Hand-over note after the customer visit

The customer is a specialist maker of warehouse trucks who sells through dealers. The end users run small and mid-sized warehouses and can't staff their late shifts. They want a driverless reach truck for 2 t that a person can also drive, seated on board, when a job isn't in the system. Volume is 150 a year. It is a premium product: safety and uptime come before price.

What it must do:
- Carry 2,000 kg at a load centre of 600 mm, up to full height. Forks rise to at least 4,600 mm.
- Take 800 x 1,200 mm pallets by the short side, from racks and from the floor. For other pallets the forks must set themselves anywhere from 350 to 640 mm across their outsides.
- Correct a crooked approach: 45 mm to each side, tips 2° down and 3° up.
- Turn and stack in a 3.3 m aisle, with 200 mm of clearance included. Pass lanes 1,750 mm wide and doors 2.9 m high.
- Weigh no more than 4,200 kg with its battery, because some floors are suspended.
- Travel at 1.8 m/s with a load, climb short 5% dock ramps and hold on them. Lift a full load at 0.3 m/s.
- Work 8 hours at 12 full-height pallets an hour, driving a third of the time, then recharge with nobody present.

Where it works: dry halls, with people on foot on every side.

Standards: ISO 3691-4 for driverless trucks; ISO 22915-3 for stability, which means standing on a 4% slope with the load at full height and full reach. The fork carriage must be ISO 2328 class 2A, since dealers fit their own forks.

Dealers have a workshop crane and hand tools. They must be able to change the battery, oil and fuses without taking the mast off.

The designer's answer:

**What sets the design**

The worst case is 2,000 kg at full height with the forks reached out. At 150 trucks a year, cut, sawn and welded steel beats anything that needs press or die tooling.

**Decisions**

1. **The whole mast moves.** A counterbalanced truck carries its load ahead of the front axle. With a rear swing of 1,850 mm and the forks 300 ahead of the axle, it needs 1,850 + 300 + 1,200 + 200 = 3,550 mm of aisle, which is too much. Here the retracted fork face lies 380 behind the load axle, so the pallet's corners swing at √(820² + 400²) = 912, and the aisle is 1,850 + 912 + 200 = 2,962 mm. A scissor reach on a fixed mast would do the same, but its load's lever on the mast rollers grows from 820 to 1,420. So the mast rolls 600 forward between two legs with 940 between them. Fully out, the fork face stands 27 ahead of the legs' foremost guards, and a pallet can go down on the floor.

2. **Stability sets wheelbase and ballast.** The wheelbase is 1,560. The battery lies across the truck, between cab and mast, in a steel case with 12 mm walls. Eight 50 mm steel slabs (about 140 kg) lie under the cab floor. They are about 1.6 m behind the load axle, where a kilogram counts 1.6 times as much as at the battery. I estimate the centre of mass, laden and reached out, at 170 behind the axle and 3,025 high: 170/3,025 = 5.6% for a rigid truck, and about 4.3% with the mast bent.

3. **Three mast stages.** Two stages under a 2.9 m door, with the same 630 overlap, lift about 2 x 2,150 = 4,300, short of 4,600. Three stages stand 2,476 high and lift 1,680 + 2 x 1,710, which brings the forks to 5,155.

4. **Rails in a harder grade.** Reached out, a front reach roller carries (2,000 x 1,440 + 1,390 x 600)/655/2 kg, or 28 kN. I estimate 780 MPa of contact pressure at rest and 880 moving, so reach channels and mast rails are hot-rolled section ordered in S450J2.

5. **Legs and load wheels.** The legs are 150 x 180 x 10 hollow section. Each load wheel carries about 23.6 kN on a stub axle. At its 60 mm root, where it enters the axle plate, that is 23,600 x 65.5/21,200 = 73 MPa. Scrubbing sideways adds up to 23,600 x 0.5 x 170/21,200 = 95, and the sum is about half the yield of S355; the weld's fatigue must still be worked out.

6. **One wheel drives, steers and brakes.** It turns ±90° under a slewing ring, so the truck pivots about the middle of its load axle.

7. **Fork carriage.** The fork plate hangs on a 50 mm shaft, slides along it for side shift, and is tilted by two cylinders at its foot. Two more cylinders spread the forks. Each moves a lug that holds its fork's shank between a cheek with a clamp screw and a screwed-on catch, because a lug screwed to the fork would need two tapped holes in its back, and a dealer's own fork has none. With the catch off, the fork slides to the loading notch. Each fork sees 9,810 x 600/33,750 = 174 MPa at its heel.

8. **The driver sits across the truck.** He sees forks and rear by turning his head. Facing the forks would need knee room along the length, and so a larger swing. A 6 mm toughened screen keeps his hands from the mast.

9. **People are protected by scanners first.** Five low ones look to the rear, both sides and forward. A contact edge runs round the sides and rear, but it is only 30 deep and can't stop a truck at 2 m/s.

**Each axis: need against supply** (175 bar relief)

- Drive: rolling at 2% takes 1.1 kN and a 5% ramp 2.6 kN. The 7 kW motor through 17.96:1 gives 570 N m, or 3.3 kN, and 8.2 kN at peak. The 80 N m brake holds 8.4 kN.
- Steering: the wheel carries most with empty forks and the mast in, about 21.6 kN. Scrubbing on the spot then takes 0.5 x 21,600 x 0.0285 = 308 N m; 320 is available, and 600 at peak.
- Reach: about 4 kN to start the mast and its load, together 3.4 t, on a slope; the 50/30 cylinder pulls 22 kN.
- Free lift: 2,335 kg at 2:1 on a 70 plunger needs about 120 bar.
- Mast stages: 53 kN on two 48 plungers needs about 146 bar, so the free lift moves first.
- Tilt: 19.6 kN x 0.708 m = 13.9 kN m, about 14.4 with the forks; 17.7 available on average, and 16.6 at the worst end, with the tips down.
- Side shift: about 8 kN of friction; 26 kN available.
- Spread: under 1 kN with empty forks; 8.6 kN available.

**Energy.** The battery holds 48 V x 450 Ah = 21.6 kWh. Using 80% over 8 hours allows 2.2 kW. Lifting takes about 0.7 kW, driving 0.9 and electronics 0.3.

**Hoses and cables.** They cross the reach stroke in an energy chain under the battery, and most then run over the mast's sheaves beside the leaf chains. Groove floors of 61 and 66 mm radius suit hose that bends to R50 and R65.

**Making**

- Frame, mast and carriage: laser- or plasma-cut plate and sawn section, welded in jigs. Pin bores are finished in line after welding. The slewing ring's recess and both motor seats are milled in one set-up, so that the gears mesh.
- Fork lugs: milled from 50 mm plate.
- Covers: 3 or 4 mm sheet, cut, rolled or folded, and screwed on, so a dealer can replace one.
- Console: rotationally moulded HDPE with a 6 mm wall. A steel arm inside takes the pull on the handwheel.
- Wheel hubs: sand-cast iron, turned.
- Pins and sheaves: turned. Steering gears: hobbed.
- Rear scanner hood: printed in PA12, since its back follows the bowed rear.
- Bought: motors, gearbox, slewing ring, cylinders, valves, rollers, chains, forks, battery modules, electronics except the output boards, sensors, seat.

**Assembly**

1. Weld and paint the frame with its overhead guard.
2. Fit the load wheels from outside, the slewing ring and drive unit from below, the motors from above.
3. Fit tank, pump, valves, reach cylinder, ballast and electrics.
4. Fit the cabinet's electronics, roof sensors, floor, console, screen, seat and pedals.
5. Lower the battery onto the legs and slide it home.
6. Roll in the reach carriage, pin its cylinder, and crane the finished mast onto two locating pins.
7. Fit hood, shells and contact edge; fill, bleed and test.

**Service.** Two screws couple the battery to the reach carriage, which draws it 400 forward for the crane. The hood lifts off over the fuse box; the main fuse is under the seat's cover. The pedal plate comes out over the valves, and the seat slides off a hatch over oil filler and filter.

**Check against the brief**

- 2,000 kg to 4,600: met by the lift, the forks reach 5,155 at about 146 of 175 bar; not yet shown for the strength of the mast's rails and welds, which must be calculated, nor for stability.
- 4% slope at full height and reach: to be tested; the estimate of 4.3% leaves little, and a failure would call for more ballast.
- Pallets from rack and floor: met; an 800 wide one has 70 on each side between the legs, and 20 at full side shift.
- Fork width 350 to 640: met, 316 to 710.
- Side shift and tilt: met, ±50 mm, 3° down and 4° up.
- Aisle 3.3 m: met, 2.96 m. Lane: met in width, 1,550, but 100 on each side is less than the 500 that ISO 3691-4 wants beside people; the customer must be asked whether such lanes can be marked as hazard zones and driven slowly. Door: met, 2,555 to the scanner's top with the forks at travel height.
- Mass 4,200 kg: met on the design mass of 3,400 kg; to be weighed.
- Speed 1.8 m/s: met, 2.0. Ramps: met for short ones only, as they take 3.7 kN, more than the rated 3.3 but under the peak of 8.2; the brake holds there.
- Lifting at 0.3 m/s: met, about 0.35 at 40 l/min.
- 8 hours: to be tested. Unattended charging: met on the truck, by a contact plate on the left side, where 200 A, which leaves a margin under its 250 A fuse, returns 360 Ah in 1.8 hours; the station that mates with it isn't in the model yet and must be designed or chosen.
- ISO 3691-4, with stopping distances: to be tested.
- ISO 2328 class 2A carriage: met in its sizes, but missed in its purpose. The spread drive takes undrilled forks 100 wide, though no wider ones. Tip sensing still needs a bored tip, and a workshop mustn't drill a fork that carries a load. A beam from the heel won't do for every pallet: beside the blade a narrow pallet's blocks can cut it off, and under the blade there is only 10 to the floor. Before release, a sensor and its cable must be worked out that fit a plain fork and still enter the pallet with it; the model doesn't have them. Dealer service: met with the mast on, as described above; the tank drains between the legs once the mast is reached out.
- Cost: not costed.

Weak spots still open: at full side shift the lowered fork plate clears the reach channels by only 5 mm, so the tolerances must be added up, or the shift cut to 45. The load backrest rises above the mast after 1,276 of free lift; the customer must say where ceilings are low enough to need a lift limit. When a laden truck scrubs sideways with its mast in, I estimate the load wheel bearings near 90% of their static rating; that force must be measured, and larger bearings fitted if it proves higher.

design.py (build123d, millimetres) builds the pieces and their assembly, and ends with product, the parts list, where each made piece names the folder of its shop programs. Its other words: bodies: what moves as one, the first standing still; joins: how the copies of a body hold; joints: a tree, each at 0 in the pose drawn; stops: copies that meet at the end of a range; loops: pins that close a linkage; couples: gears, screws, belts and cables; rolls: how it runs on the floor; cables: drawn only; order: each copy with the way it comes from, and how far; show: about six seconds of the product at work; along: threaded on before the wire is fixed; bends: pressed aside as the other moves; carries: the load of its use; yearly: how many are made in a year; spec: the ratings, loads, sizes and flows of such a product; drives: what moves each axis; tools: tool points with their payload. Part 1 of 7:

FILE: design.py
"""Driverless 2 t reach truck. The datum is on the floor under the steering axis; +y points to the forks."""

import functools
import math

from build123d import *


# ---------------------------------------------------------------- sizes
# Body
HALF_W, REAR_Y = 670, -220
BOW_R, BOW_ANGLE, CORNER_R = 1670, 18, 170
BUMPER_HALF_W, BUMPER_REAR_Y, BUMPER_FRONT_Y, BUMPER_T = 775, -290, 1295, 30
BASE_Z, BASE_TOP, SKIRT_TOP = 75, 95, 275
SKIN, PANEL, WALL, SKIRT_T, PLATE, HEAVY = 3, 4, 6, 12, 20, 25  # sheet and plate thicknesses; panels are tapped M4
SIDE_Y = 60  # where the rounded rear meets the legs and side walls
WALL_X, DOOR_X = HALF_W - SKIN - WALL, HALF_W - SKIN + PANEL
CROSS_Y, BULKHEAD_Y, BULKHEAD_TOP = 245, 385, 1200
BULKHEAD_FRONT = BULKHEAD_Y + PLATE
DECK_TOP, WEB_X = SKIRT_TOP + 12, 280
SILL_Z, FLOOR_Z, FLOOR_T, MAT_TOP = 530, 524, 6, 534
COVER_X, COVER_TOP = -165, 840
HATCH_X, HATCH_REAR, HATCH_LAP = (-595, -305), 95, 20  # the pedals stand on a hatch over the valve block
TANK_HATCH_X, TANK_HATCH_REAR, LOOM_NOTCH = (352, 555), 205, (372, 225)  # the seat slides forward off a hatch over filler and filter
LEDGE_W, LEDGE_T, LEDGE_SPAN = 35, 12, 110
HOOD_FRONT, HOOD_TOP, HOOD_LOW, HOOD_HUMP, SHELF_TOP = 700, 1480, 1290, 1385, BULKHEAD_TOP + 12
SIDE_PANEL_TOP, VENTS_AT, TREAD_W, TREAD_T = 1360, (250, 1232), 50, 4
CABINET_X, CABINET_EDGE, CABINET_REAR, CABINET_FRONT, CABINET_Z = 414, 547, -115, 372, 1400
ROOF_Z, ROOF_TOP, ROOF_FRONT, ROOF_PEAK = 2180, 2290, 395, 455
REAR_POST, POST_D, POST_WALL, SCANNER_POST, PLATFORM_Z = (-598, -47), 60, 5, (110, 200), 2375
CONSOLE_REAR, CONSOLE_WALL, CONSOLE_Z, CONSOLE_CREST, CONSOLE_NOSE = -10, 6, 940, (-380, 1460), (-110, 1320)
KNEE_X, KNEE_Z, KNEE_TAIL, KNEE_STAY = -520, 690, 55, (90, 860)
CONSOLE_CABLE, FLOOR_CABLE, RIVET_HEAD = (-555, 350), (-622, 340), 0.6  # the console's shell bears on rivet nuts
ARM_AT, ARM_W, ARM_T, ARM_END, POST_T = -128, 100, 12, 65, 10  # the steel arm in the console, and its post
ARM_SLIDE, ARM_SLOT_DEPTH = 35, 22  # the console slides along its slope to pass the rear post
WEIGHT_T, WEIGHT_COUNT, WEIGHT_X, WEIGHT_FRONT, WEIGHT_STUDS, WEIGHT_STUD_L = 50, 8, -410, 150, [(-500, -70), (-465, 105)], 440  # counterweight slabs
GLASS_T, GLASS_X, GLASS_Z, GLASS_GAP, GLASS_STAND, GLASS_HOLE = 6, (-480, 405), (1280, ROOF_Z - 5), 15, 3, 14  # the screen stands in the guard, 280 from the mast
TAB_L, TAB_T, TAB_END, TAB_LAP = 170, 10, 25, 37  # its tabs

# Legs and load wheels
WHEELBASE, LOAD_WHEEL_D, LOAD_WHEEL_W, HUB_D = 1560, 340, 115, 285  # laden, reached out, at full height and with the mast bent, it stands on a slope of 4% (ISO 22915-3)
AXLE_Z, LOAD_WHEEL_X, TYRE_BOND = LOAD_WHEEL_D / 2, 553, 0.04
LEG_X, LEG_END, CHANNEL_Y, CHANNEL_Z, CHANNEL_W, CHANNEL_WALL = 520, WHEELBASE - 195, 270, 175, 160, 18
REACH, REACH_ROLLERS, REACH_ROLLER_D, REACH_STUD_D = 600, (340, 995), 123, 60  # 28 kN on a front roller is 780 MPa on its track
BUFFER_STEP, BUFFER_H, BUFFER_SQUEEZE = 12, 20, 4  # the buffers take the end of the stroke
CHANNEL_END = REACH_ROLLERS[1] + REACH + REACH_ROLLER_D / 2 + BUFFER_H - BUFFER_SQUEEZE
SCANNER_SPOTS, SCANNER_Z, SIDE_SCANNER_Y, LEG_CABLE_Y = [(18, -36), (-18, 36)], 190, 1230, 130  # a scanner on each leg watches the flank
STOP_T, SCANNER_SET, GUARD_GAP, GUARD_L = 12, 8, 92, 68  # the front scanners stand 8 inside their guards' edges and 12 behind their tips
WHEEL_BEARING, BEARING_IN, BEARING_GAP = (55, 120, 29), 10, 25  # two 6311 bearings, with spacers that set their rows 54 apart
AXLE_THREAD, AXLE_SHOULDER, HUB_MOUTH, HUB_LIP = 16, 68, 0, 50
HUB_BORE = WHEEL_BEARING[1] - 0.03  # N7, since the outer rings turn under the load

# Drive and steering
DRIVE_WHEEL_D, DRIVE_WHEEL_W = 343, 114
DRIVE_Z = DRIVE_WHEEL_D / 2
BEVEL_RATIO, HELICAL_RATIO, LAYSHAFT_X = 4.8, 3.742, -104  # 17.96 in all
GEAR_Z, GEAR_T, SLEW_Z, DRIVE_PLATE_Z, SLEW_SEAT, SPIGOT_H = 392, 24, 420, 455, 5, 38
INPUT_BORE_Z, INPUT_TOP, SHAFT_FLOAT, INPUT_RACE = 400, 440, 2, (380, 396)  # the motor's shaft has room at its end and at its shoulder
SLEW_BORE, SLEW_D, SLEW_PITCH, SLEW_INNER_PCD, SLEW_OUTER_PCD, SLEW_SINK = 160, 295, 227.5, 184, 270, 10.8
SLEW_RECESS = SLEW_D + 0.15  # the bought ring drops in
MOTOR_Z, MOTOR_PILOT, MOTOR_L, BRAKE_L, BRAKE_PCD = DRIVE_PLATE_Z + HEAVY, 242, 250, 77, 145
MODULE, RING_TEETH, PINION_TEETH, BACKLASH, PINION_W = 3, 117, 20, 0.2, 30
STEER_ANGLE, STEER_DISTANCE = -20, MODULE * (RING_TEETH + PINION_TEETH) / 2
STEER_RANGE, STEER_PILOT, PINION_Z, PINION_BORE, KEY_W, KEY_TO = 90, 50, GEAR_Z - 3, 25, 8, 15.8

# Hydraulic supply
PUMP_XY, PUMP_TABLE_TOP, PUMP_LEG_Y, MOUNT_H, PUMP_FLANGE = (410, 35), 385, 131, 30, 12
TANK_X, TANK_Y, TANK_SIZE, TANK_TOP, OUTLET_D, OUTLET_Z = 475, 278, (300, 200), 713, 38, 330  # 19.7 l filled; the rams take 9.9, which leaves 140 over the outlet
RETURN_Z, BAFFLE_H = 400, 150  # the return ends 70 under the lowest level
DRAIN_XY, DRAIN_D, DRAIN_L, LEVEL_XY, PROBE_L = (400, 330), 21, 17, (480, 345), 280  # the drain opens between the legs, with the mast out
DN6, DN6_BEND = 12.2, 50  # SAE 100R17 hose: outside, and least bend
LOOP_LINES = {-35: 5, -25: 7, -10: DN6, 5: DN6, 25: 20}  # place across the energy chain, and diameter, of the hoses and cables that cross the reach stroke
LOOP_X, LOOP_RUN, LOOP_BACK_X, TUBE_LINES = -90, 315, -240, {-15: 20, 15: 20}
CLAMP_SPAN, CLAMP_H, CLAMP_POST_H, CLAMP_SQUEEZE = 96, 18, 72, 0.4
LOOP_TOP, LOOP_Z, RISER_Z = DECK_TOP + CLAMP_H, BASE_TOP + CLAMP_H, BASE_TOP + CLAMP_POST_H + CLAMP_H
LOOP_START, LOOP_END, RISER_Y, LOOP_R = 335, 305, 665, (LOOP_TOP - LOOP_Z) / 2

# Battery
BATTERY_REAR, BATTERY_FRONT, BATTERY_Z, BATTERY_TOP, BATTERY_HALF = 412, 736, 335, 1185, 667
BATTERY_Y = (BATTERY_REAR + BATTERY_FRONT) / 2
BEARER_X, BEARER_W, BEARER_FRONT, STRIP_T = (LEG_X + HALF_W) / 2, 140, BATTERY_FRONT + 40, 10
MODULE_PITCH, CASE_T, BATTERY_LEAD_X, BATTERY_LEAD_Z, LEAD_PITCH = 425, 12, 510, 950, 44
PLUG_SIZE, DRAW_HOLE = (110, 110, 56), (790, 300)

# Mast: 2,476 lowered, 5,895 extended, 5,155 lift
RAIL_W, RAIL_H, RAIL_WALL, ROLLER_D = 130, 50, 20, 88.8
TRACK_STOCK = "hot-rolled mast section, EN 10025-2 S450J2"  # the rollers press with 880 MPa on the move, and it shakes down to 990; S355 would roll out
STUD_D, SIDE_ROLLER_D, SIDE_PLAY, TRACK_GAP = 45, 26, 0.2, 0.1
MAST_TOP, FOOT_TOP, STAGE_Z = 2476, BASE_TOP + HEAVY, 135
OUTER_X, STAGE_STEP, OUTER_Y, STAGGER = 350, 55, 900, 30
MIDDLE_X, INNER_X, CARRIAGE_X = (OUTER_X - k * STAGE_STEP for k in (1, 2, 3))
MIDDLE_Y, INNER_Y = OUTER_Y + STAGGER, OUTER_Y + 2 * STAGGER
OUTER_BACK, MIDDLE_BACK, INNER_BACK = (y - RAIL_W / 2 for y in (OUTER_Y, MIDDLE_Y, INNER_Y))
HEAD_Z, RING_Z, RING_T, RING_BORE = MAST_TOP - HEAVY, (1900, 2060), 40, 62
SEAT_TIE_TOP, MID_TIE_Z, CHEEK_X, MAST_SHIM_T, PAD_TOP, BRACE_Y = 405, 1200, 440, 4, 480, 742
PAD_X, MAST_PINS, MAST_PIN_D = CHEEK_X - MAST_SHIM_T - HEAVY, [(385, 990), (-385, 990)], 20
RING_HALF, RING_REAR, RING_ANGLE, RING_ANGLE_T = 410, 655, 80, 12
STAGE_LIFT, FREE_LIFT = 1710, 1680
CARRIED = 400  # the forks travel clear of the legs
STAGE_ROLLERS, CARRIAGE_ROLLERS, TOP_TIE_H, OVERRUN = (170, 695), (190, 450, 710), 50, 6  # 18 kN on a stage roller is 775 MPa on its track
LIFT_X, LIFT_Y, FREE_Y, LIFT_PLUNGER, FREE_PLUNGER, FREE_SPIGOT = 345, 795, 880, 48, 70, 25  # laden, the free lift needs 121 bar and the stages 146
FREE_BORE, FREE_D, YOKE_SPAN = 77, 90, 40
CHAIN_R, HOSE_R, MAIN_HOSE_R, MAIN_HOSE_X, HOSE_BUSH_D, SHEAVE_DROP, CHEEK_T = 70, 67.5, 72.5, 246, 30, 85, 12
CHAIN_FLOOR, MAIN_HOSE_FLOOR = CHAIN_R - 9, 66  # SAE 100R17 hose bends to R50 in DN6, R65 in DN10 and R90 in DN12
SHEAVE_X, SHEAVE_Y, SHEAVE_W, CHAIN_X, SHEAVE_PIN_D, SHEAVE_BORE = 263.5, 775, 67, 278, 40, 44
FREE_SHEAVE_W, FREE_HOSE_X, YOKE_Z, ANCHOR_H, ANCHOR_GRIP = 126, 47, 1385, 55, 60
TWIN_PITCH, TWIN_GROOVE, CLIP_D = 12.4, 26, 25  # the two DN6 hoses to the selector valve run side by side
ANCHOR_RISE, ANCHOR_TAIL, ANCHOR_PIN_D = 35, 14, 4  # each anchor takes up 25, so a chain's two take up more than two of its links
REACH_CYLINDER_X, REACH_PINS = -360, (-90, 700)
LUG_T, LUG_H, EYE_W, PIN_D, SHIM_T = 15, 55, 30, 25, 2  # shim rings are picked to leave 0.2 behind each circlip
HEAD_T, HEAD_FLAT, KEEPER_GAP = 5, 0.5, 0.3  # each pin's head has a flat, this far outside its shank, and a keeper beside it

# Fork carriage, at its lowest; ISO 2328 class 2A
FORK_FACE, FORK_L, FORK_W, FORK_T, FORK_LOW = 1180, 1150, 100, 45, 55
FORK_X, SPREAD, SHIFT = (710 - FORK_W) / 2, (710 - 316) / 2, 50
SHIFT_BORE, SHIFT_ROD, SHIFTER_D, CARRIAGE_TOP, HOOK_X, HOOK_LIP, HOOK_GAP = 50, 25, 60, 760, 55, 20, 1
PLATE_HALF, LIP, LIP_LOW = 415, 16, FORK_LOW - FORK_T + 76
LIP_HIGH, PLATE_TOP = LIP_LOW + 407, 735
PLATE_FRONT = FORK_FACE - FORK_T
PLATE_BACK = PLATE_FRONT - LIP
SADDLE_Y, SADDLE_H, SADDLE_T, SADDLE_GAP = PLATE_FRONT - 0.1, 50, 12, 3  # the fork lugs stand 0.3 behind the forks, and a clamp screw takes up the gap beside them
SHAFT_Y, SHAFT_Z, SHAFT_D, BUSH_D, SHAFT_HALF, BOSS_R, SHIFTER_Z = 1072, 610, 50, 55, 335, 44, 695
ARM_X, EAR_X, ANCHOR_PLATE_Z, BAR_Z, BAR = 134, 250, 450, 120, 60
BACK_BAR_T, BACK_BAR_H, BACK_BAR_Z = 30, 70, (LIP_LOW + 36, LIP_HIGH - 90)
DIMPLE_D, DIMPLE_DEPTH = 11, 6  # for the tilt shaft's set screws
TILT_X, TILT_DOWN, TILT_UP = 85, 3, 4
TILT_TOP, TILT_FOOT = (955, ANCHOR_PLATE_Z - LUG_H), (1052, BAR_Z + BAR + LUG_H)  # cylinder pins
SPREAD_Y, SPREAD_Z, WINDOW_X = 1108, (330, 255), 372  # right and left spread cylinders
VALVE_Y, VALVE_H, INLET_H, INLET_X, PORT_Y = 966, 50, 30, (41, 65), 1034  # the selector valve overhangs the anchor plate; its ports are 24 apart or more
CAMERA_SIZE, CAMERA_Z, LOAD_SWITCH_Y, LOAD_SWITCH_Z, BOX_EAR_T = (110, 50), 640, 1066, 70, 8
BACKREST_HALF, BACKREST_TOP, BACKREST_SLATS = 484, 1200, (-375, -225, -75, 75, 225, 375)
PAYLOAD, LOAD_CENTRE = 2000, 600

# Output board
BOARD_SIZE, BOARD_HOLES, BOARD_T, STANDOFF_H = (120, 80), (110, 70), 1.6, 10
BOARD_SUPPLY, BOARD_BUS, BOARD_OUTPUTS = (-50, 20), (50, 20), [(x, -25) for x in range(-35, 36, 10)]

# Threads: pitch and clearance hole. Heads: diameter, height of a button head, and key. Lock nuts: flats, height of the hexagon and whole height
THREADS = {3: (0.5, 3.4), 4: (0.7, 4.5), 5: (0.8, 5.5), 6: (1, 6.6), 8: (1.25, 9), 10: (1.5, 11), 12: (1.75, 13.5),
           16: (2, 17.5), 20: (2.5, 22)}
CAP_HEADS = {3: (5.5, 2.5), 4: (7, 3), 5: (8.5, 4), 6: (10, 5), 8: (13, 6), 10: (16, 8), 12: (18, 10), 16: (24, 14), 20: (30, 17)}
BUTTON_HEADS = {4: (7.6, 2.2, 2.5), 5: (9.5, 2.75, 3), 6: (10.5, 3.3, 4), 8: (14, 4.4, 5)}
NUTS = {8: (13, 6.8, 9.2), 12: (18, 10.8, 14.4), 16: (24, 14.8, 19.6), 20: (30, 18, 24)}
JAM_NUTS = {16: 8, 20: 10}  # height
RIVET_HOLE, RIVET_L = 11, 16.5  # of an M8 rivet nut, when set
# DIN 471 and 472 circlips by shaft or bore: thickness, groove diameter and width, lug height, ring width, plier hole
CIRCLIPS = {25: (1.2, 23.9, 1.3, 4.4, 3, 2), 40: (1.75, 37.5, 1.85, 6, 4.4, 2.5), 60: (2, 57, 2.15, 7.4, 5.8, 2.5), 120: (4, 124, 4.15, 11, 9.7, 3.5)}

UP, DOWN, RIGHT, LEFT, FORE, AFT = (0, 0, 1), (0, 0, -1), (1, 0, 0), (-1, 0, 0), (0, 1, 0), (0, -1, 0)
CUT = Mode.SUBTRACT


# ---------------------------------------------------------------- sketch and feature helpers
def side(x):
    """Sketch plane in (y, z); it extrudes to the right."""
    return Plane.YZ.offset(x)


def across(y):
    """Sketch plane in (x, z); it extrudes aft."""
    return Plane.XZ.offset(-y)


def level(z):
    """Sketch plane in (x, y); it extrudes upward."""
    return Plane.XY.offset(z)


def seat(point, way):
    """A place on a face that looks along way, with its y axis upright where it can be."""
    x_dir = Vector(UP).cross(Vector(way))
    return Plane(point, x_dir if x_dir.length > 1e-6 else RIGHT, way).location


def polar(r, angle):
    return r * math.cos(math.radians(angle)), r * math.sin(math.radians(angle))


def circle_of(pcd, count, start=0):
    return [polar(pcd / 2, start + k * 360 / count) for k in range(count)]


def grid(w, h):
    return [(sx * w / 2, sy * h / 2) for sx in (-1, 1) for sy in (-1, 1)]


def span(w):
    return [(-w / 2, 0), (w / 2, 0)]


def corner_edges(corners, closed=True):
    """Lines and arcs through corners (u, v) or (u, v, radius)."""
    points, turns, edges = [Vector(*c[:2]) for c in corners], [], []
    for k, p in enumerate(points):
        r = corners[k][2] if len(corners[k]) > 2 else 0
        if r:
            a, b = (points[k - 1] - p).normalized(), (points[(k + 1) % len(points)] - p).normalized()
            half = math.radians(a.get_angle(b)) / 2
            turns.append((p + a * (r / math.tan(half)), p + (a + b).normalized() * (r / math.sin(half) - r), p + b * (r / math.tan(half))))
        else:
            turns.append((p, None, p))
    for k, (start, middle, end) in enumerate(turns):
        if middle is not None:
            edges.append(Edge.make_three_point_arc(start, middle, end))
        following = turns[(k + 1) % len(turns)][0]
        if (closed or k + 1 < len(turns)) and (following - end).length > 1e-5:
            edges.append(Edge.make_line(end, following))
    return edges


def corner_face(corners):
    return Face(Wire(corner_edges(corners)))


def inset(corners, t, closed=False):
    """The same corners, moved by t to the left of their path."""
    moved, count = [], len(corners)
    for k, corner in enumerate(corners):
        p = Vector(*corner[:2])
        before = p - Vector(*corners[k - 1][:2]) if closed or k else None
        after = Vector(*corners[(k + 1) % count][:2]) - p if closed or k + 1 < count else None
        a, b = (after if before is None else before).normalized(), (before if after is None else after).normalized()
        q = p + Vector(-a.Y - b.Y, a.X + b.X) * (t / (1 + a.dot(b)))
        moved.append((q.X, q.Y, corner[2] - t * math.copysign(1, a.cross(b).Z)) if len(corner) > 2 else (q.X, q.Y))
    return moved


def outline(*corners, mode=Mode.ADD):
    add(corner_face(corners), mode=mode)


def symmetric(*corners, mode=Mode.ADD):
    """An outline from its right half."""
    outline(*corners, *[(-c[0], *c[1:]) for c in corners[::-1]], mode=mode)


def folded(t, *corners):
    """The section of a bent sheet; its thickness lies to the left of the corners."""
    outline(*corners, *inset(corners, t)[::-1])


def rect(u0, u1, v0, v1, r=0, mode=Mode.ADD):
    outline((u0, v0, r), (u1, v0, r), (u1, v1, r), (u0, v1, r), mode=mode)


def window(u0, u1, v0, v1, r=0):
    rect(u0, u1, v0, v1, r, CUT)


def discs(d, *centres, mode=Mode.ADD):
    with Locations(*centres):
        Circle(d / 2, mode=mode)


def holes(d, *centres):
    discs(d, *centres, mode=CUT)


def vents(u, v):
    """Two rows of two slots."""
    with Locations((u, v)), GridLocations(98, 28, 2, 2):
        SlotOverall(88, 14, mode=CUT)


def block(x0, x1, y0, y1, z0, z1, r=0, edge=0, mode=Mode.ADD):
    """A block with upright corners of radius r and a top edge of radius edge."""
    solid = Solid.extrude(level(z0) * corner_face([(x0, y0, r), (x1, y0, r), (x1, y1, r), (x0, y1, r)]), (0, 0, z1 - z0))
    add(solid.fillet(edge, solid.edges().group_by(Axis.Z)[-1]) if edge else solid, mode=mode)


def pad(w, h, z0, z1, r=0, edge=0, mode=Mode.ADD):
    block(-w / 2, w / 2, -h / 2, h / 2, z0, z1, r, edge, mode)


def rod(d, start, end, mode=Mode.ADD):
    way = Vector(end) - Vector(start)
    add(Solid.make_cylinder(d / 2, way.length, Plane(start, z_dir=way)), mode=mode)


def boss(d, z0, z1, *centres, mode=Mode.ADD):
    add([Solid.make_cylinder(d / 2, z1 - z0, Plane((x, y, z0))) for x, y in centres or [(0, 0)]], mode=mode)


def pierce(d, *places, depth=10):
    """Holes into the faces that these places lie on."""
    add([place * Solid.make_cylinder(d / 2, depth + 1, Plane((0, 0, -depth))) for place in places], mode=CUT)


def spun(*corners, at=Location(), mode=Mode.ADD):
    """A profile (radius, z) revolved about z."""
    add(at * Solid.revolve(Plane.XZ * corner_face(corners), 360, Axis.Z), mode=mode)


def plan(out, front, rear=REAR_Y, half=HALF_W):
    """The body's plan, grown by out: down the left side, round the bowed rear and up the right side."""
    x, y = half + out, rear + BOW_R - (BOW_R + out) / math.cos(math.radians(BOW_ANGLE))
    corner = y + x * math.tan(math.radians(BOW_ANGLE))
    return [(-x, front), (-x, corner, CORNER_R + out), (0, y, BOW_R + out), (x, corner, CORNER_R + out), (x, front)]


def on_bow(angle, z, out=0, rear=REAR_Y):
    """A place on the bowed rear, angle degrees right of its middle."""
    c, s = polar(1, angle)
    return seat(((BOW_R + out) * s, rear + BOW_R - (BOW_R + out) * c, z), (s, -c, 0))


def on_corner(s, z, out=0, rear=REAR_Y, half=HALF_W):
    """A place halfway round the right rear corner, or round the left one if s is -1."""
    corner, angle = plan(0, SIDE_Y, rear, half)[3], (BOW_ANGLE - 90) / 2
    x, y = polar(1, angle)
    return seat((s * (half - CORNER_R + (CORNER_R + out) * x), corner[1] + CORNER_R * math.tan(math.radians(-angle)) + (CORNER_R + out) * y, z), (s * x, y, 0))


def tilt_length(angle):
    """Between the tilt cylinder's pins, with the fork tips raised by angle."""
    foot = Vector(TILT_FOOT[0] - SHAFT_Y, TILT_FOOT[1] - SHAFT_Z).rotate(Axis.Z, angle)
    return (foot + Vector(SHAFT_Y, SHAFT_Z) - Vector(*TILT_TOP)).length


# ---------------------------------------------------------------- fastenings
FASTENINGS, PLACES, SPOTS = {}, {}, {}


def fasten(name, size, *places):
    FASTENINGS[name] = (size, list(places))


def mount(name, size, grip, spots, *places):
    """A unit at its places, with screws at spots on a flange as thick as grip."""
    PLACES[name], SPOTS[name] = list(places), spots
    fasten(name, size, *[place * Pos(x, y, grip) for place in places for x, y in spots])


def screw_size(size):
    d, length = size.split()[1].lstrip("M").split("x")
    return float(d), float(length)


def shanks(name, d, past):
    size, places = FASTENINGS[name]
    depth = screw_size(size)[1] + past
    return [place * Solid.make_cylinder(d / 2, depth + 0.5, Plane((0, 0, -depth))) for place in places]


def thread_of(name):
    d = screw_size(FASTENINGS[name][0])[0]
    return d, *THREADS[d]


def clear(*names):
    """Clearance holes for these fastenings."""
    for name in names:
        add(shanks(name, thread_of(name)[2], 0), mode=CUT)


def tap(*names, past=12):
    """Holes tapped right through."""
    for name in names:
        add(shanks(name, thread_of(name)[0], past), mode=CUT)


def tap_blind(*names, within=Location()):
    """Blind tapped holes; within: the place of a piece that is drawn round its own origin."""
    for name in names:
        d, pitch, _ = thread_of(name)
        for size, past in ((d, 2 * pitch), (round(d - pitch + 0.01, 1), 5 * pitch)):
            add([within.inverse() * shank for shank in shanks(name, size, past)], mode=CUT)


def fixing_holes(name, depth=30):
    """A mounted unit's own clearance holes."""
    boss(thread_of(name)[2], -3, depth, *SPOTS[name], mode=CUT)


def countersinks(name, t):
    """For M6 screws to ISO 10642, in a plate whose face is at z = t."""
    for x, y in SPOTS[name]:
        spun((0, 0), (3.3, 0), (3.3, t + 3.3 - PAD_SINK / 2), (PAD_SINK / 2, t), (0, t), at=Pos(x, y, 0), mode=CUT)


def female(name, start, end, within=Location()):
    """The threads of a bought unit that these screws run in, from start to end under their heads."""
    d, pitch, _ = thread_of(name)
    return [{"male": False, "d": d, "pitch": pitch, "from": tuple((within.inverse() * p * Pos(0, 0, -start)).position),
             "to": tuple((within.inverse() * p * Pos(0, 0, -end)).position)} for p in FASTENINGS[name][1]]


def thread(male, d, pitch, start, end):
    return {"male": male, "d": d, "pitch": pitch, "from": start, "to": end}


# ---------------------------------------------------------------- places
SIDES = (1, -1)
RAISED, RAM_RAISED = Pos(0, 0, CARRIED), Pos(0, 0, CARRIED / 2)
WHEELS = [seat((s * LOAD_WHEEL_X, WHEELBASE, AXLE_Z), (s, 0, 0)) for s in SIDES]
AXLE_END = BEARING_IN + 2 * WHEEL_BEARING[2] + BEARING_GAP
DRIVE_AXLE = seat((0, 0, DRIVE_Z), RIGHT)
STEER_AT = Rot(0, 0, STEER_ANGLE) * Pos(STEER_DISTANCE, 0, 0)
PUMP_AT = Pos(*PUMP_XY, PUMP_TABLE_TOP + MOUNT_H)
PUMP_FEET = grid(140, 190)
PUMP_MOUNTS = [Pos(PUMP_XY[0] + x, PUMP_XY[1] + y, PUMP_TABLE_TOP) for x, y in PUMP_FEET]
CONSOLE_SLOPE = math.degrees(math.atan2(CONSOLE_CREST[1] - CONSOLE_NOSE[1], CONSOLE_NOSE[0] - CONSOLE_CREST[0]))
DASH = Pos(CONSOLE_NOSE[0], 0, CONSOLE_NOSE[1]) * Rot(0, CONSOLE_SLOPE, 0)  # x runs down the console's slope to its nose
HANDWHEEL_AT = DASH * Pos(-125, 110, 0)
MAIN_SHEAVES = [seat((s * (SHEAVE_X - SHEAVE_W / 2), SHEAVE_Y, HEAD_Z - SHEAVE_DROP), (s, 0, 0)) for s in SIDES]
FREE_SHEAVE = RAM_RAISED * seat((-FREE_SHEAVE_W / 2, FREE_Y, YOKE_Z + PLATE + SHEAVE_DROP), RIGHT)
LAMP_PIVOT, LAMP_W, LAMP_DIP = 60, 70, 40
LAMP_BRACKETS = [Pos(x, y, ROOF_TOP) * Rot(0, 0, turn) for x, y, turn in ((645, 250, 0), (-645, 250, 180), (-10, -185, -90), (170, -175, -90))]
LAMPS = [place * Pos(0, 0, LAMP_PIVOT) * Rot(0, LAMP_DIP, 0) for place in LAMP_BRACKETS]
REAR_LAMP_W, REAR_LAMP_OUT, REAR_LAMP_DIP = 150, 36, 61  # it draws its line 1,200 behind the truck
REAR_PIVOT = Pos(0, REAR_Y + SKIN - REAR_LAMP_OUT, ROOF_Z + 32) * Rot(0, 0, -90)
REAR_LAMP = REAR_PIVOT * Rot(0, REAR_LAMP_DIP, 0)
INDICATORS = [Pos(x, y, ROOF_TOP) * Rot(0, 0, turn) for x, y, turn in ((630, 120, 0), (-630, 120, 180), (-230, -165, -90))]
AERIAL = Pos(620, 20, ROOF_TOP)
WEIGHTS = [Pos(0, 0, BASE_TOP + k * WEIGHT_T) for k in range(WEIGHT_COUNT)]
ARMREST_TOP, ARMREST_Y = 1170, 295
WIRE_OUTLET = (-23, 20)  # on a draw-wire encoder
DOOR_Y = (SIDE_Y + CABINET_FRONT) / 2
BUTTON_HOLE = 22.3  # IEC 60947-5-1
BUTTONS = [seat((DOOR_X, y, z), RIGHT) for y, z in ((186, 1580), (258, 1640), (326, 1640), (186, 1640), (258, 1580), (326, 1580), (112, 1640))]
BUTTONS.append(seat((CABINET_X, -40, 1500), LEFT))  # the pendant's socket
# Emergency stops and the walls that they stand in: door, rear and left side
STOPS = [(BUTTONS[0], PANEL), (seat((467, CABINET_REAR, 1590), AFT), PANEL), (seat((-WALL_X - WALL, 230, 1225), LEFT), WALL),
         (Pos(170, ARMREST_Y + 45, ARMREST_TOP), PANEL), (seat((-560, HOOD_FRONT, 1290), FORE), SKIN)]
STOP_PLACES, COLLAR_T = [place for place, _ in STOPS], 1
CONTACT_BLOCKS = [*BUTTONS, *[place * Pos(0, 0, PANEL - wall) for place, wall in STOPS[1:]]]
BOARDS = [seat((CABINET_X + PANEL, 215, 1500), RIGHT), Pos(-60, 550, SHELF_TOP)]
STANDOFFS = [place * Pos(x, y, 0) for place in BOARDS for x, y in grid(*BOARD_HOLES)]
FORKS = [RAISED * Pos(s * FORK_X, FORK_FACE, FORK_LOW) for s in SIDES]
FORK_LUGS = [RAISED * Plane((s * FORK_X, SADDLE_Y, z), (s, 0, 0), AFT).location for s, z in zip(SIDES, SPREAD_Z)]
SPREADERS = [RAISED * seat((-s * WINDOW_X, SPREAD_Y, z), (s, 0, 0)) for s, z in zip(SIDES, SPREAD_Z)]
TILTERS = [RAISED * Plane((s * TILT_X, *TILT_TOP), RIGHT, (0, TILT_FOOT[0] - TILT_TOP[0], TILT_FOOT[1] - TILT_TOP[1])).location for s in SIDES]
SHIFTER = RAISED * seat((0, SHAFT_Y, SHIFTER_Z), RIGHT)
REACHER = Plane((REACH_CYLINDER_X, REACH_PINS[0], BASE_TOP + LUG_H), RIGHT, FORE).location
LIFTERS = [Pos(s * LIFT_X, LIFT_Y, FOOT_TOP) for s in SIDES]
FREE_LIFTER = Pos(0, FREE_Y, SEAT_TIE_TOP)
MAIN_ANCHORS = [Pos(s * CHAIN_X, y, z) for y, z in ((SHEAVE_Y - CHAIN_R, RING_Z[1] + RING_T), (SHEAVE_Y + CHAIN_R, SEAT_TIE_TOP)) for s in SIDES]
FREE_ANCHORS = [Pos(0, FREE_Y - CHAIN_R, MID_TIE_Z + ANCHOR_GRIP), RAISED * Pos(0, FREE_Y + CHAIN_R, ANCHOR_PLATE_Z + ANCHOR_GRIP)]
TANK_SOCKET = seat((TANK_X + 112, TANK_Y - TANK_SIZE[1] / 2, OUTLET_Z), AFT)
DRAIN, LEVEL_SENSOR = seat((*DRAIN_XY, DECK_TOP), DOWN), Pos(*LEVEL_XY, TANK_TOP + 8)
# Clamps: at the energy chain's end on the deck, at its end on the reach floor, and on a post before the mast
HOSE_CLAMPS = [Pos(LOOP_X, LOOP_START, LOOP_TOP), Pos(LOOP_X, LOOP_END, LOOP_Z), Pos(LOOP_BACK_X, RISER_Y, RISER_Z) * Rot(0, 0, 180)]
TUBE_CLAMP = Pos(60, 290, DECK_TOP + CLAMP_POST_H + CLAMP_H) * Rot(0, 0, 90)  # holds the pressure and return lines 70 outside the gearbox's swing
HOSE_BUSHES = [seat((s * x, y, z), DOWN) for s in SIDES for x, y, z in ((MAIN_HOSE_X, SHEAVE_Y - MAIN_HOSE_R, RING_Z[0]), (FREE_HOSE_X, FREE_Y - HOSE_R, MID_TIE_Z))]
P_CLIPS = [Pos(s * 180, 843, SEAT_TIE_TOP) * Rot(0, 0, 90) for s in SIDES]


def rollers(x, spots, track, place=Location()):
    """Roller studs at spots (y, z) on faces at +x and -x; their own x axis lies along the track."""
    return [place * Plane((s * x, y, z), track, (s, 0, 0)).location for s in SIDES for y, z in spots]


def staggered(y, zs):
    """The lowest stud is set aft and the highest forward by the rollers' play, so that a laden stage stands plumb."""
    step = (RAIL_W - 2 * RAIL_WALL - ROLLER_D) / 2 - TRACK_GAP
    return [(y + step * ((z == zs[-1]) - (z == zs[0])), z) for z in zs]


REACH_STEP = (CHANNEL_W - 2 * CHANNEL_WALL - REACH_ROLLER_D) / 2 - TRACK_GAP
REACH_STUDS = rollers(LEG_X - STAGE_STEP, [(y, CHANNEL_Z + s * REACH_STEP) for y, s in zip(REACH_ROLLERS, SIDES)], FORE)
STUDS = [*rollers(MIDDLE_X, staggered(OUTER_Y, STAGE_ROLLERS), UP), *rollers(INNER_X, staggered(MIDDLE_Y, STAGE_ROLLERS), UP),
         *rollers(CARRIAGE_X, staggered(INNER_Y, CARRIAGE_ROLLERS), UP, RAISED)]
ANCHORS = {16: (MAIN_ANCHORS, RING_T), 20: (FREE_ANCHORS, ANCHOR_GRIP)}  # places and grip, by thread

# Clevises: each eye lies between two lugs. x, y and z of the pin, the side that it enters from, and 1 if the lugs stand, -1 if they hang.
CLEVISES = [(REACH_CYLINDER_X, REACH_PINS[0], BASE_TOP + LUG_H, -1, 1), (REACH_CYLINDER_X, REACH_PINS[1], BASE_TOP + LUG_H, 1, 1),
            *[(s * TILT_X, TILT_TOP[0], TILT_TOP[1] + CARRIED, -s, -1) for s in SIDES], *[(s * TILT_X, TILT_FOOT[0], TILT_FOOT[1] + CARRIED, -s, 1) for s in SIDES]]
CLEVIS_GRIP = EYE_W + 1 + 2 * LUG_T
LUGS = [Plane((x + s * (EYE_W + 1) / 2, y, z), (0, s * stand, 0), (s, 0, 0)).location for x, y, z, _, stand in CLEVISES for s in SIDES]
CLEVIS_PINS = [seat((x + s * CLEVIS_GRIP / 2, y, z), (-s, 0, 0)) for x, y, z, s, _ in CLEVISES]
CHEEKS = [*[place * Pos(0, 0, z) * Rot(0, 0, 180) for place in MAIN_SHEAVES for z in (-0.5 - CHEEK_T, SHEAVE_W + 0.5)],
          *[FREE_SHEAVE * Pos(0, 0, z) for z in (-0.5 - CHEEK_T, FREE_SHEAVE_W + 0.5)]]
SHEAVE_PINS = [place * Pos(0, 0, -0.5 - CHEEK_T) for place in (*MAIN_SHEAVES, FREE_SHEAVE)]
SHEAVE_GRIPS = [w + 1 + 2 * CHEEK_T for w in (SHEAVE_W, SHEAVE_W, FREE_SHEAVE_W)]
KEEPERS = [place * Pos(d / 2 + HEAD_FLAT + KEEPER_GAP, 0, 0) for d, places in
           ((PIN_D, CLEVIS_PINS), (SHEAVE_PIN_D, SHEAVE_PINS), (SHIFTER_D, [RAISED * seat((ARM_X + HEAVY, SHAFT_Y, SHIFTER_Z), LEFT)])) for place in places]

# Every screw on the wheels, drive unit, pump, mast and carriage goes in with medium thread locker, and those in the tank's lid with sealant.
# Frame, drive and supply
fasten("Axle washer", f"ISO4762 M{AXLE_THREAD}x35", *[place * Pos(0, 0, AXLE_END + WALL) for place in WHEELS])
fasten("Slewing ring", "ISO4762 M10x45", *[seat((x, y, SLEW_Z + SLEW_SINK), DOWN) for x, y in circle_of(SLEW_OUTER_PCD, 12)])
fasten("Ring gear", "ISO4762 M10x65", *[seat((x, y, DRIVE_PLATE_Z - SLEW_SINK), UP) for x, y in circle_of(SLEW_INNER_PCD, 12)])
fasten("Drive wheel", "ISO4762 M12x30", *[DRIVE_AXLE * Pos(x, y, -8) for x, y in circle_of(100, 5)])
mount("Drive motor", "ISO4762 M12x35", 15, circle_of(304, 4, 45), Pos(0, 0, MOTOR_Z))
mount("Brake", "ISO4762 M8x90", BRAKE_L + 2, circle_of(BRAKE_PCD, 3, 90), Pos(0, 0, MOTOR_Z + MOTOR_L))
mount("Steering motor", "ISO4762 M8x25", 10, circle_of(136, 3), STEER_AT * Pos(0, 0, MOTOR_Z))
fasten("Pinion washer", "ISO4762 M8x20", STEER_AT * seat((0, 0, PINION_Z - 4), DOWN))
mount("Steering switch", "ISO4762 M4x12", 4, span(36), seat((0, 200, DRIVE_PLATE_Z - SLEW_SEAT), DOWN))
mount("Gear pump", "ISO4762 M10x30", 14, span(106), PUMP_AT * Rot(180, 0, 90))
mount("Tank floor", "ISO4762 M8x16", WALL, span(TANK_SIZE[0] + 24), Pos(TANK_X, TANK_Y, DECK_TOP))
mount("Oil filter", "ISO4762 M8x16", 8, span(112), Pos(TANK_X - 50, TANK_Y, TANK_TOP + 8) * Rot(0, 0, 90))
mount("Filler cap", "ISO4762 M5x12", 4, circle_of(73, 3), Pos(TANK_X + 55, TANK_Y, TANK_TOP + 8))
mount("Valve block", "ISO4762 M8x25", 10, grid(236, 100), seat((-465, BULKHEAD_Y, 400), AFT))
mount("Controller plate", "ISO4762 M8x20", 8, grid(420, 290), seat((70, BULKHEAD_Y, 650), AFT))
CONTROLLERS = PLACES["Controller plate"][0] * Pos(0, 0, 8)
mount("Inverter", "ISO4762 M6x16", 10, grid(260, 210), CONTROLLERS * Pos(-55, 10, 0))
mount("Main contactor", "ISO7380 M5x10", 4, span(84), CONTROLLERS * Pos(150, -50, 0))
mount("Main fuse", "ISO7380 M5x10", 4, span(96), CONTROLLERS * Pos(150, 90, 0))
mount("Horn", "ISO4762 M6x16", 4, span(90), Pos(*PUMP_XY, BASE_TOP) * Rot(0, 0, 90))
mount("Battery plug", "ISO4762 M6x16", 5, span(PLUG_SIZE[0] + 22), Pos(BATTERY_LEAD_X, HOOD_FRONT - PLUG_SIZE[1] / 2, SHELF_TOP))
mount("Safety relay", "ISO4762 M5x12", 4, span(100), Pos(-170, 655, SHELF_TOP))
mount("Steering contactor", "ISO4762 M5x12", 4, span(76), Pos(215, 660, SHELF_TOP))
mount("Fuse box", "ISO4762 M5x12", 4, span(170), Pos(350, 470, SHELF_TOP))
mount("Steering controller", "ISO4762 M5x12", 4, grid(170, 110), Pos(130, 550, SHELF_TOP))
mount("Converter", "ISO4762 M5x12", 4, grid(190, 100), Pos(-330, 550, SHELF_TOP))
mount("Fan", "ISO4762 M4x35", 25, grid(105, 105), Pos(360, 610, SHELF_TOP))
mount("Battery module", "ISO4762 M8x25", 8, grid(400, 200), *[Pos(k * MODULE_PITCH, BATTERY_Y, BATTERY_Z + PLATE) for k in (-1, 0, 1)])
mount("Battery manager", "ISO7380 M4x8", 4, grid(260, 140), seat((250, BATTERY_Y, BATTERY_TOP), DOWN))
fasten("Battery lid", "ISO7380 M6x16", *[seat((x, BATTERY_Y + y, BATTERY_TOP + PANEL), UP) for x, y in grid(1100, BATTERY_FRONT - BATTERY_REAR - CASE_T)])
mount("Slide strip", "ISO10642 M6x20", STRIP_T - 0.48, [(0, -130), (0, 130)], *[seat((s * BEARER_X, (BATTERY_REAR + BEARER_FRONT) / 2, SKIRT_TOP + STRIP_T), DOWN) for s in SIDES])
# To change the battery these two screws go from the legs into the draw holes, and the reach carriage slides it 400 out, to be craned
fasten("Battery", "ISO4762 M16x70", *[seat((s * BEARER_X, BATTERY_FRONT + 20, BATTERY_Z), UP) for s in SIDES])
mount("Channel stop", "ISO4762 M10x30", STOP_T, [(0, s * (CHANNEL_W - CHANNEL_WALL) / 2) for s in SIDES],
      *[Plane((s * (LEG_X - RAIL_H / 2), CHANNEL_END, CHANNEL_Z), (-s, 0, 0), FORE).location for s in SIDES])
mount("Front scanner", "ISO4762 M4x12", 4, SCANNER_SPOTS, *[seat((place * Pos(-SCANNER_SET, 0, STOP_T)).position, FORE) for place in PLACES["Channel stop"]])
GUARDS = [place * Pos(0, y, STOP_T) for place in PLACES["Channel stop"] for y in (-GUARD_GAP / 2, GUARD_GAP / 2 + STOP_T)]
mount("Reach encoder", "ISO4762 M5x12", 4, span(84), seat((110, CROSS_Y + PLATE, 132), FORE))
mount("Hose clamp", "ISO4762 M8x50", CLAMP_H + PANEL, span(CLAMP_SPAN), *HOSE_CLAMPS, TUBE_CLAMP)
PRESSURE_SPOT, VALVE_PORT_H, LOWERING_SPOT = (-72, 20), 104, (32, 115, 25)
PRESSURE_PORT = PLACES["Valve block"][0] * Pos(*PRESSURE_SPOT, VALVE_PORT_H)

# Covers, cab and sensors
SHELL_SCREWS = [*[(a, SKIRT_TOP + 22) for a in (1.5, 16)], *[(y, z) for y, z in ((95, 310), (365, 310), (365, 1150))]]
for hand, s in (("Right", 1), ("Left", -1)):
    fasten(f"{hand} shell", "ISO7380 M5x8", *[on_bow(s * a, z) for a, z in SHELL_SCREWS[:2]], *[seat((s * HALF_W, y, z), (s, 0, 0)) for y, z in SHELL_SCREWS[2:]])
EDGE_Z, EDGE_RAIL_T, EDGE_RAIL_DEPTH, EDGE_RAIL_H = BASE_Z + PLATE / 2, 3, 11, 24
EDGE_SEAT = EDGE_RAIL_T - BUMPER_T
fasten("Edge rail", "ISO7380 M5x12", *[seat((s * (BUMPER_HALF_W + EDGE_SEAT), y, EDGE_Z), (s, 0, 0)) for s in SIDES for y in (150, 520, 890, 1260)],
       *[on_corner(s, EDGE_Z, EDGE_SEAT, BUMPER_REAR_Y, BUMPER_HALF_W) for s in SIDES], *[on_bow(a, EDGE_Z, EDGE_SEAT, BUMPER_REAR_Y) for a in (-16, -8, 0, 8, 16)])
fasten("Side panel", "ISO7380 M5x8", *[seat((HALF_W, y, z), RIGHT) for y, z in ((85, 1110), (385, 1235), (385, 1335), (150, 1335))])
fasten("Sill tread", "ISO7380 M5x10", *[seat((*tuple(on_bow(a, 0, -28).position)[:2], SILL_Z + TREAD_T), UP) for a in (-17.5, -8.5, 0.5)])
# These hold the looms' ties inside the roof band and the cabinet
fasten("Band ties", "ISO7380 M5x8", *[on_bow(s * a, ROOF_TOP - 20, -SKIN) for s in SIDES for a in (5, 9.5)])
fasten("Cabinet ties", "ISO7380 M4x8", *[seat((x, CABINET_REAR, z), AFT) for x, z in ((432, 1520), (432, 1810), (432, 2090), (490, 2105))])
fasten("Hood", "ISO7380 M6x16", *[seat((s * HALF_W, y, SHELF_TOP - 6), (s, 0, 0)) for s in SIDES for y in (440, 665)])
FLOOR_SCREW_Y = 190
LEDGES = [Pos(-WALL_X + LEDGE_W / 2, FLOOR_SCREW_Y, FLOOR_Z) * Rot(0, 0, 90), Pos(WALL_X - LEDGE_W / 2, 145, COVER_TOP - WALL) * Rot(0, 0, 90),
          Pos(-50, BULKHEAD_Y - LEDGE_W / 2, COVER_TOP - WALL)]
mount("Floor plate", "ISO7380 M6x16", FLOOR_T, span(LEDGE_SPAN), LEDGES[0], Pos(-WEB_X - PLATE / 2, FLOOR_SCREW_Y, FLOOR_Z) * Rot(0, 0, 90))
mount("Seat plate", "ISO7380 M6x16", WALL, span(LEDGE_SPAN), *LEDGES[1:])
SEAT_AT = Pos(170, 120, COVER_TOP)
fasten("Seat", "ISO4762 M8x20", *[SEAT_AT * seat((x, y, -WALL), DOWN) for x, y in grid(160, 340)])
fasten("Console", "ISO7380 M8x40", *[seat((x, BULKHEAD_FRONT, z), FORE) for x, z in ((-560, 975), (-560, 1070), (-560, 1170), (-462, 1170))])
fasten("Knee panel", "ISO7380 M6x12", *[seat((-555, BULKHEAD_Y - SKIN, z), AFT) for z in (730, 900)])
fasten("Knee stay", "ISO7380 M6x16", seat((-WALL_X - WALL, *KNEE_STAY), LEFT))
mount("Steering sensor", "ISO7380 M4x20", 4, circle_of(66, 3), HANDWHEEL_AT)
fasten("Handwheel", "ISO7380 M6x16", HANDWHEEL_AT * Pos(0, 0, 34))
mount("Display", "ISO7380 M4x20", 6, span(116), DASH * Pos(-150, 294, 0) * Rot(0, 0, 90))
DASH_HOLES = {"Steering sensor": 46, "Display": 24}
RIVETS = [place * Pos(0, 0, -PLATE - RIVET_HEAD) for place in FASTENINGS["Console"][1]]
ARM_SLOT = (ARM_AT - ARM_W / 2 - ARM_SLIDE - 8, ARM_AT + ARM_W / 2 + 8, -CONSOLE_WALL - ARM_T - 6, -CONSOLE_WALL)  # with room for the weld
mount("Lever module", "ISO7380 M4x8", 4, span(170), Pos(20, ARMREST_Y + 45, ARMREST_TOP))
PEDAL_PIVOT = 22
HATCH_Z = FLOOR_Z + FLOOR_T
fasten("Pedal plate", "ISO7380 M6x12", *[Pos(x + s * HATCH_LAP / 2, y, HATCH_Z + PANEL) for s, x in zip(SIDES, HATCH_X) for y in (120, 360)])
fasten("Tank hatch", "ISO7380 M5x10", *[Pos(x, TANK_HATCH_REAR + 10, COVER_TOP + SKIN) for x in (420, 540)])
mount("Pedal", "ISO7380 M5x10", 4, [(60, 0), (110, 0)], *[Pos(-370, y, HATCH_Z + PANEL) * Rot(0, 0, 180) for y in (170, 290)])
mount("Presence switch", "ISO7380 M5x10", 4, span(130), Pos(-440, 20, FLOOR_Z + FLOOR_T))
SCREEN_TABS = [*[seat((x, BULKHEAD_Y, SHELF_TOP - TAB_LAP + TAB_L - TAB_END), AFT) for x in (-40, 340)],
               *[seat((x, BULKHEAD_Y, ROOF_TOP - WALL - TAB_L + TAB_END), AFT) * Rot(0, 0, 180) for x in (-420, 340)]]
GLASS_FRONT = BULKHEAD_Y - TAB_T - GLASS_STAND
fasten("Mast screen", "ISO7380 M8x25", *[place * Pos(0, 0, TAB_T + GLASS_T + 2 * GLASS_STAND) for place in SCREEN_TABS])
GLASS_BUSHES = [place * turn for place in FASTENINGS["Mast screen"][1] for turn in (Pos(0, 0, -GLASS_STAND - GLASS_T) * Rot(180, 0, 0), Pos(0, 0, -GLASS_STAND))]
mount("Charging plate", "ISO4762 M5x20", 12, grid(230, 140), seat((-HALF_W, 230, 470), LEFT))
mount("Rear scanner", "ISO4762 M4x12", 4, SCANNER_SPOTS, on_bow(0, SCANNER_Z))
mount("Side scanner", "ISO4762 M4x12", 4, SCANNER_SPOTS, *[seat((s * HALF_W, SIDE_SCANNER_Y, SCANNER_Z), (s, 0, 0)) for s in SIDES])
OVER_SCANNER, SCANNER_CABLE = Pos(0, 20, 0), Pos(0, 55, 0)
mount("Scanner hood", "ISO4762 M4x16", 8, span(92), PLACES["Rear scanner"][0] * OVER_SCANNER)
mount("Side hood", "ISO4762 M4x12", SKIN, span(104), *[place * OVER_SCANNER for place in PLACES["Side scanner"]])
fasten("Door", "ISO7380 M5x10", *[seat((DOOR_X, DOOR_Y + s * 144, z), RIGHT) for s in SIDES for z in (1425, 1755, 2090)])
mount("Screen", "ISO7380 M4x8", 4, grid(222, 150) + grid(222, 90), seat((DOOR_X, DOOR_Y, 1795), RIGHT))
mount("Speaker", "ISO7380 M4x8", 4, [(0, s * 54) for s in SIDES], seat((DOOR_X, 285, 2020), RIGHT))
mount("Door handle", "ISO7380 M4x8", 4, [(0, s * 52) for s in SIDES], seat((DOOR_X, 112, 2020), RIGHT))
mount("Service port", "ISO7380 M4x8", 4, [(0, s * 46) for s in SIDES], seat((DOOR_X, 112, 1535), RIGHT))
mount("Computer", "ISO7380 M4x8", 4, grid(200, 110), seat((CABINET_X + PANEL, DOOR_Y, 1980), RIGHT))
mount("Safety controller", "ISO7380 M4x8", 4, span(130), seat((CABINET_X + PANEL, DOOR_Y, 1800), RIGHT))
mount("Network switch", "ISO7380 M4x8", 4, span(110), seat((CABINET_X + PANEL, DOOR_Y - 45, 1650), RIGHT))

mount("Inertial sensor", "ISO7380 M4x8", 4, span(56), seat((CABINET_X + PANEL, DOOR_Y + 75, 1650), RIGHT))
fasten("Board", "ISO4762 M3x6", *[place * Pos(0, 0, STANDOFF_H + BOARD_T) for place in STANDOFFS])
mount("Navigation scanner", "ISO7380 M4x8", 4, grid(100, 170), Pos(*SCANNER_POST, PLATFORM_Z + PANEL))
mount("Radio box", "ISO7380 M5x10", 4, span(370), Pos(-380, -10, ROOF_TOP))
mount("Box aerial", "ISO7380 M5x10", 4, [(0, s * 48) for s in SIDES], Pos(-120, 330, ROOF_TOP))
mount("Beacon", "ISO7380 M5x10", 4, span(100), Pos(510, -45, ROOF_TOP))
mount("Sounder", "ISO7380 M5x10", 4, span(110), seat((-110, 250, ROOF_TOP - WALL), DOWN))
fasten("Rear projector", "ISO7380 M6x12", *[REAR_LAMP * seat((0, s * (REAR_LAMP_W / 2 + PANEL), 0), (0, s, 0)) for s in SIDES])
fasten("Lamp", "ISO7380 M6x12", *[place * seat((0, s * (LAMP_W / 2 + SKIN), 0), (0, s, 0)) for place in LAMPS for s in SIDES])


def under(z, *spots):
    return [seat((x, y, z), DOWN) for x, y in spots]


def spot_of(place, x=0, y=0):
    return tuple((place * Pos(x, y, 0)).position)[:2]


# Rubber grommets by their bore, in holes that are GROMMET_WALL wider all round
GROMMET_WALL = 2
ROOF_GROMMETS = {26: [SCANNER_POST, spot_of(PLACES["Beacon"][0]), spot_of(PLACES["Radio box"][0])],
                 14: [*[spot_of(place, -55) for place in LAMP_BRACKETS], spot_of(PLACES["Box aerial"][0])]}
FLOOR_GROMMETS = {26: [FLOOR_CABLE], 18: [spot_of(PLACES["Presence switch"][0])]}
PEDAL_GROMMETS = [spot_of(place, 145) for place in PLACES["Pedal"]]
BAND_GROMMET = on_bow(0, ROOF_Z + 85, -SKIN)
CASE_GROMMETS = {bore: [seat((BATTERY_LEAD_X + k * LEAD_PITCH / 2, BATTERY_FRONT, BATTERY_LEAD_Z + rise), FORE) for k in ks] for bore, ks, rise in ((18, SIDES, 0), (14, [0], 60))}
GROMMETS = {14: under(ROOF_TOP - WALL, *ROOF_GROMMETS[14]) + CASE_GROMMETS[14] + [BAND_GROMMET],
            18: under(HATCH_Z, *PEDAL_GROMMETS) + under(FLOOR_Z, *FLOOR_GROMMETS[18]) + CASE_GROMMETS[18],
            26: under(ROOF_TOP - WALL, *ROOF_GROMMETS[26]) + under(FLOOR_Z, *FLOOR_GROMMETS[26]), 42: [seat((CABINET_X, y, 2250), LEFT) for y in (-50, 200)]}

# Mast and carriage
fasten("Mast", "ISO4762 M20x50", *[seat((s * (CHEEK_X + HEAVY), y, z), (s, 0, 0)) for s in SIDES for y in (835, 985) for z in (320, 435)])
fasten("Mast head", "ISO4762 M10x45", *[seat((s * x, MIDDLE_Y + y, MAST_TOP), UP) for s in SIDES for x,
                                        y in ((MIDDLE_X - 30, -55), (MIDDLE_X - 12, 0), (MIDDLE_X - 30, 55))])
fasten("Lift ram", "ISO4762 M16x45", *[seat((s * LIFT_X, LIFT_Y, MAST_TOP), UP) for s in SIDES])
fasten("Lift barrel", "ISO4762 M12x40", *[seat((s * LIFT_X, LIFT_Y, FOOT_TOP - HEAVY), DOWN) for s in SIDES])
fasten("Free lift barrel", "ISO4762 M10x50", *[seat((s * 62, FREE_Y - 22, MID_TIE_Z + ANCHOR_GRIP), UP) for s in SIDES])
fasten("P-clip", "ISO7380 M5x10", *[place * Pos(CLIP_D / 2 + 7.5, 0, 2.3) for place in P_CLIPS])
fasten("Yoke", "ISO7380 M8x30", *[seat((x, FREE_Y, YOKE_Z + PLATE), UP) for x, _ in span(YOKE_SPAN)])
mount("Lift encoder", "ISO4762 M5x12", 4, span(84), Pos(-100, 912, FOOT_TOP))
mount("Stage switch", "ISO4762 M5x12", 4, span(56), Pos(100, MIDDLE_BACK + 22, FOOT_TOP))  # it sees the middle tie while the stages are down
fasten("Shaft", "ISO4026 M10x20", *[seat((s * (ARM_X + HEAVY / 2), SHAFT_Y - SHAFT_D / 2 - 16.65, SHAFT_Z), AFT) for s in SIDES])
PAD_Y, PAD_SINK = PLATE_BACK - BACK_BAR_T - 8.1, 14.4
mount("Slide pad", "ISO10642 M6x20", 7.52, span(60), *[seat((s * 75, PAD_Y, BAR_Z + BAR / 2), FORE) for s in SIDES])
NIPPLES = [place * seat((0, 0, -BAR), DOWN) for place in PLACES["Slide pad"]]
fasten("Shift rod", "ISO4762 M12x45", seat((EAR_X + HEAVY, SHAFT_Y, SHIFTER_Z), RIGHT))
fasten("Spread barrel", "ISO4762 M12x35", *[seat((-s * (WINDOW_X + PLATE), SPREAD_Y, z), (-s, 0, 0)) for s, z in zip(SIDES, SPREAD_Z)])
fasten("Spread rod", "ISO4762 M10x40", *[seat((s * (FORK_X + 15), SPREAD_Y, z), (s, 0, 0)) for s, z in zip(SIDES, SPREAD_Z)])
mount("Fork catch", "ISO10642 M6x20", SADDLE_T - 0.48, [(0, -13), (0, 13)],
      *[seat((s * (FORK_X - FORK_W / 2 - PLATE / 2), SADDLE_Y, z), FORE) for s, z in zip(SIDES, SPREAD_Z)])
fasten("Fork clamp", "ISO4026 M10x20", *[seat((s * (FORK_X + FORK_W / 2 + 20), SADDLE_Y + 10, z), (s, 0, 0)) for s, z in zip(SIDES, SPREAD_Z)])
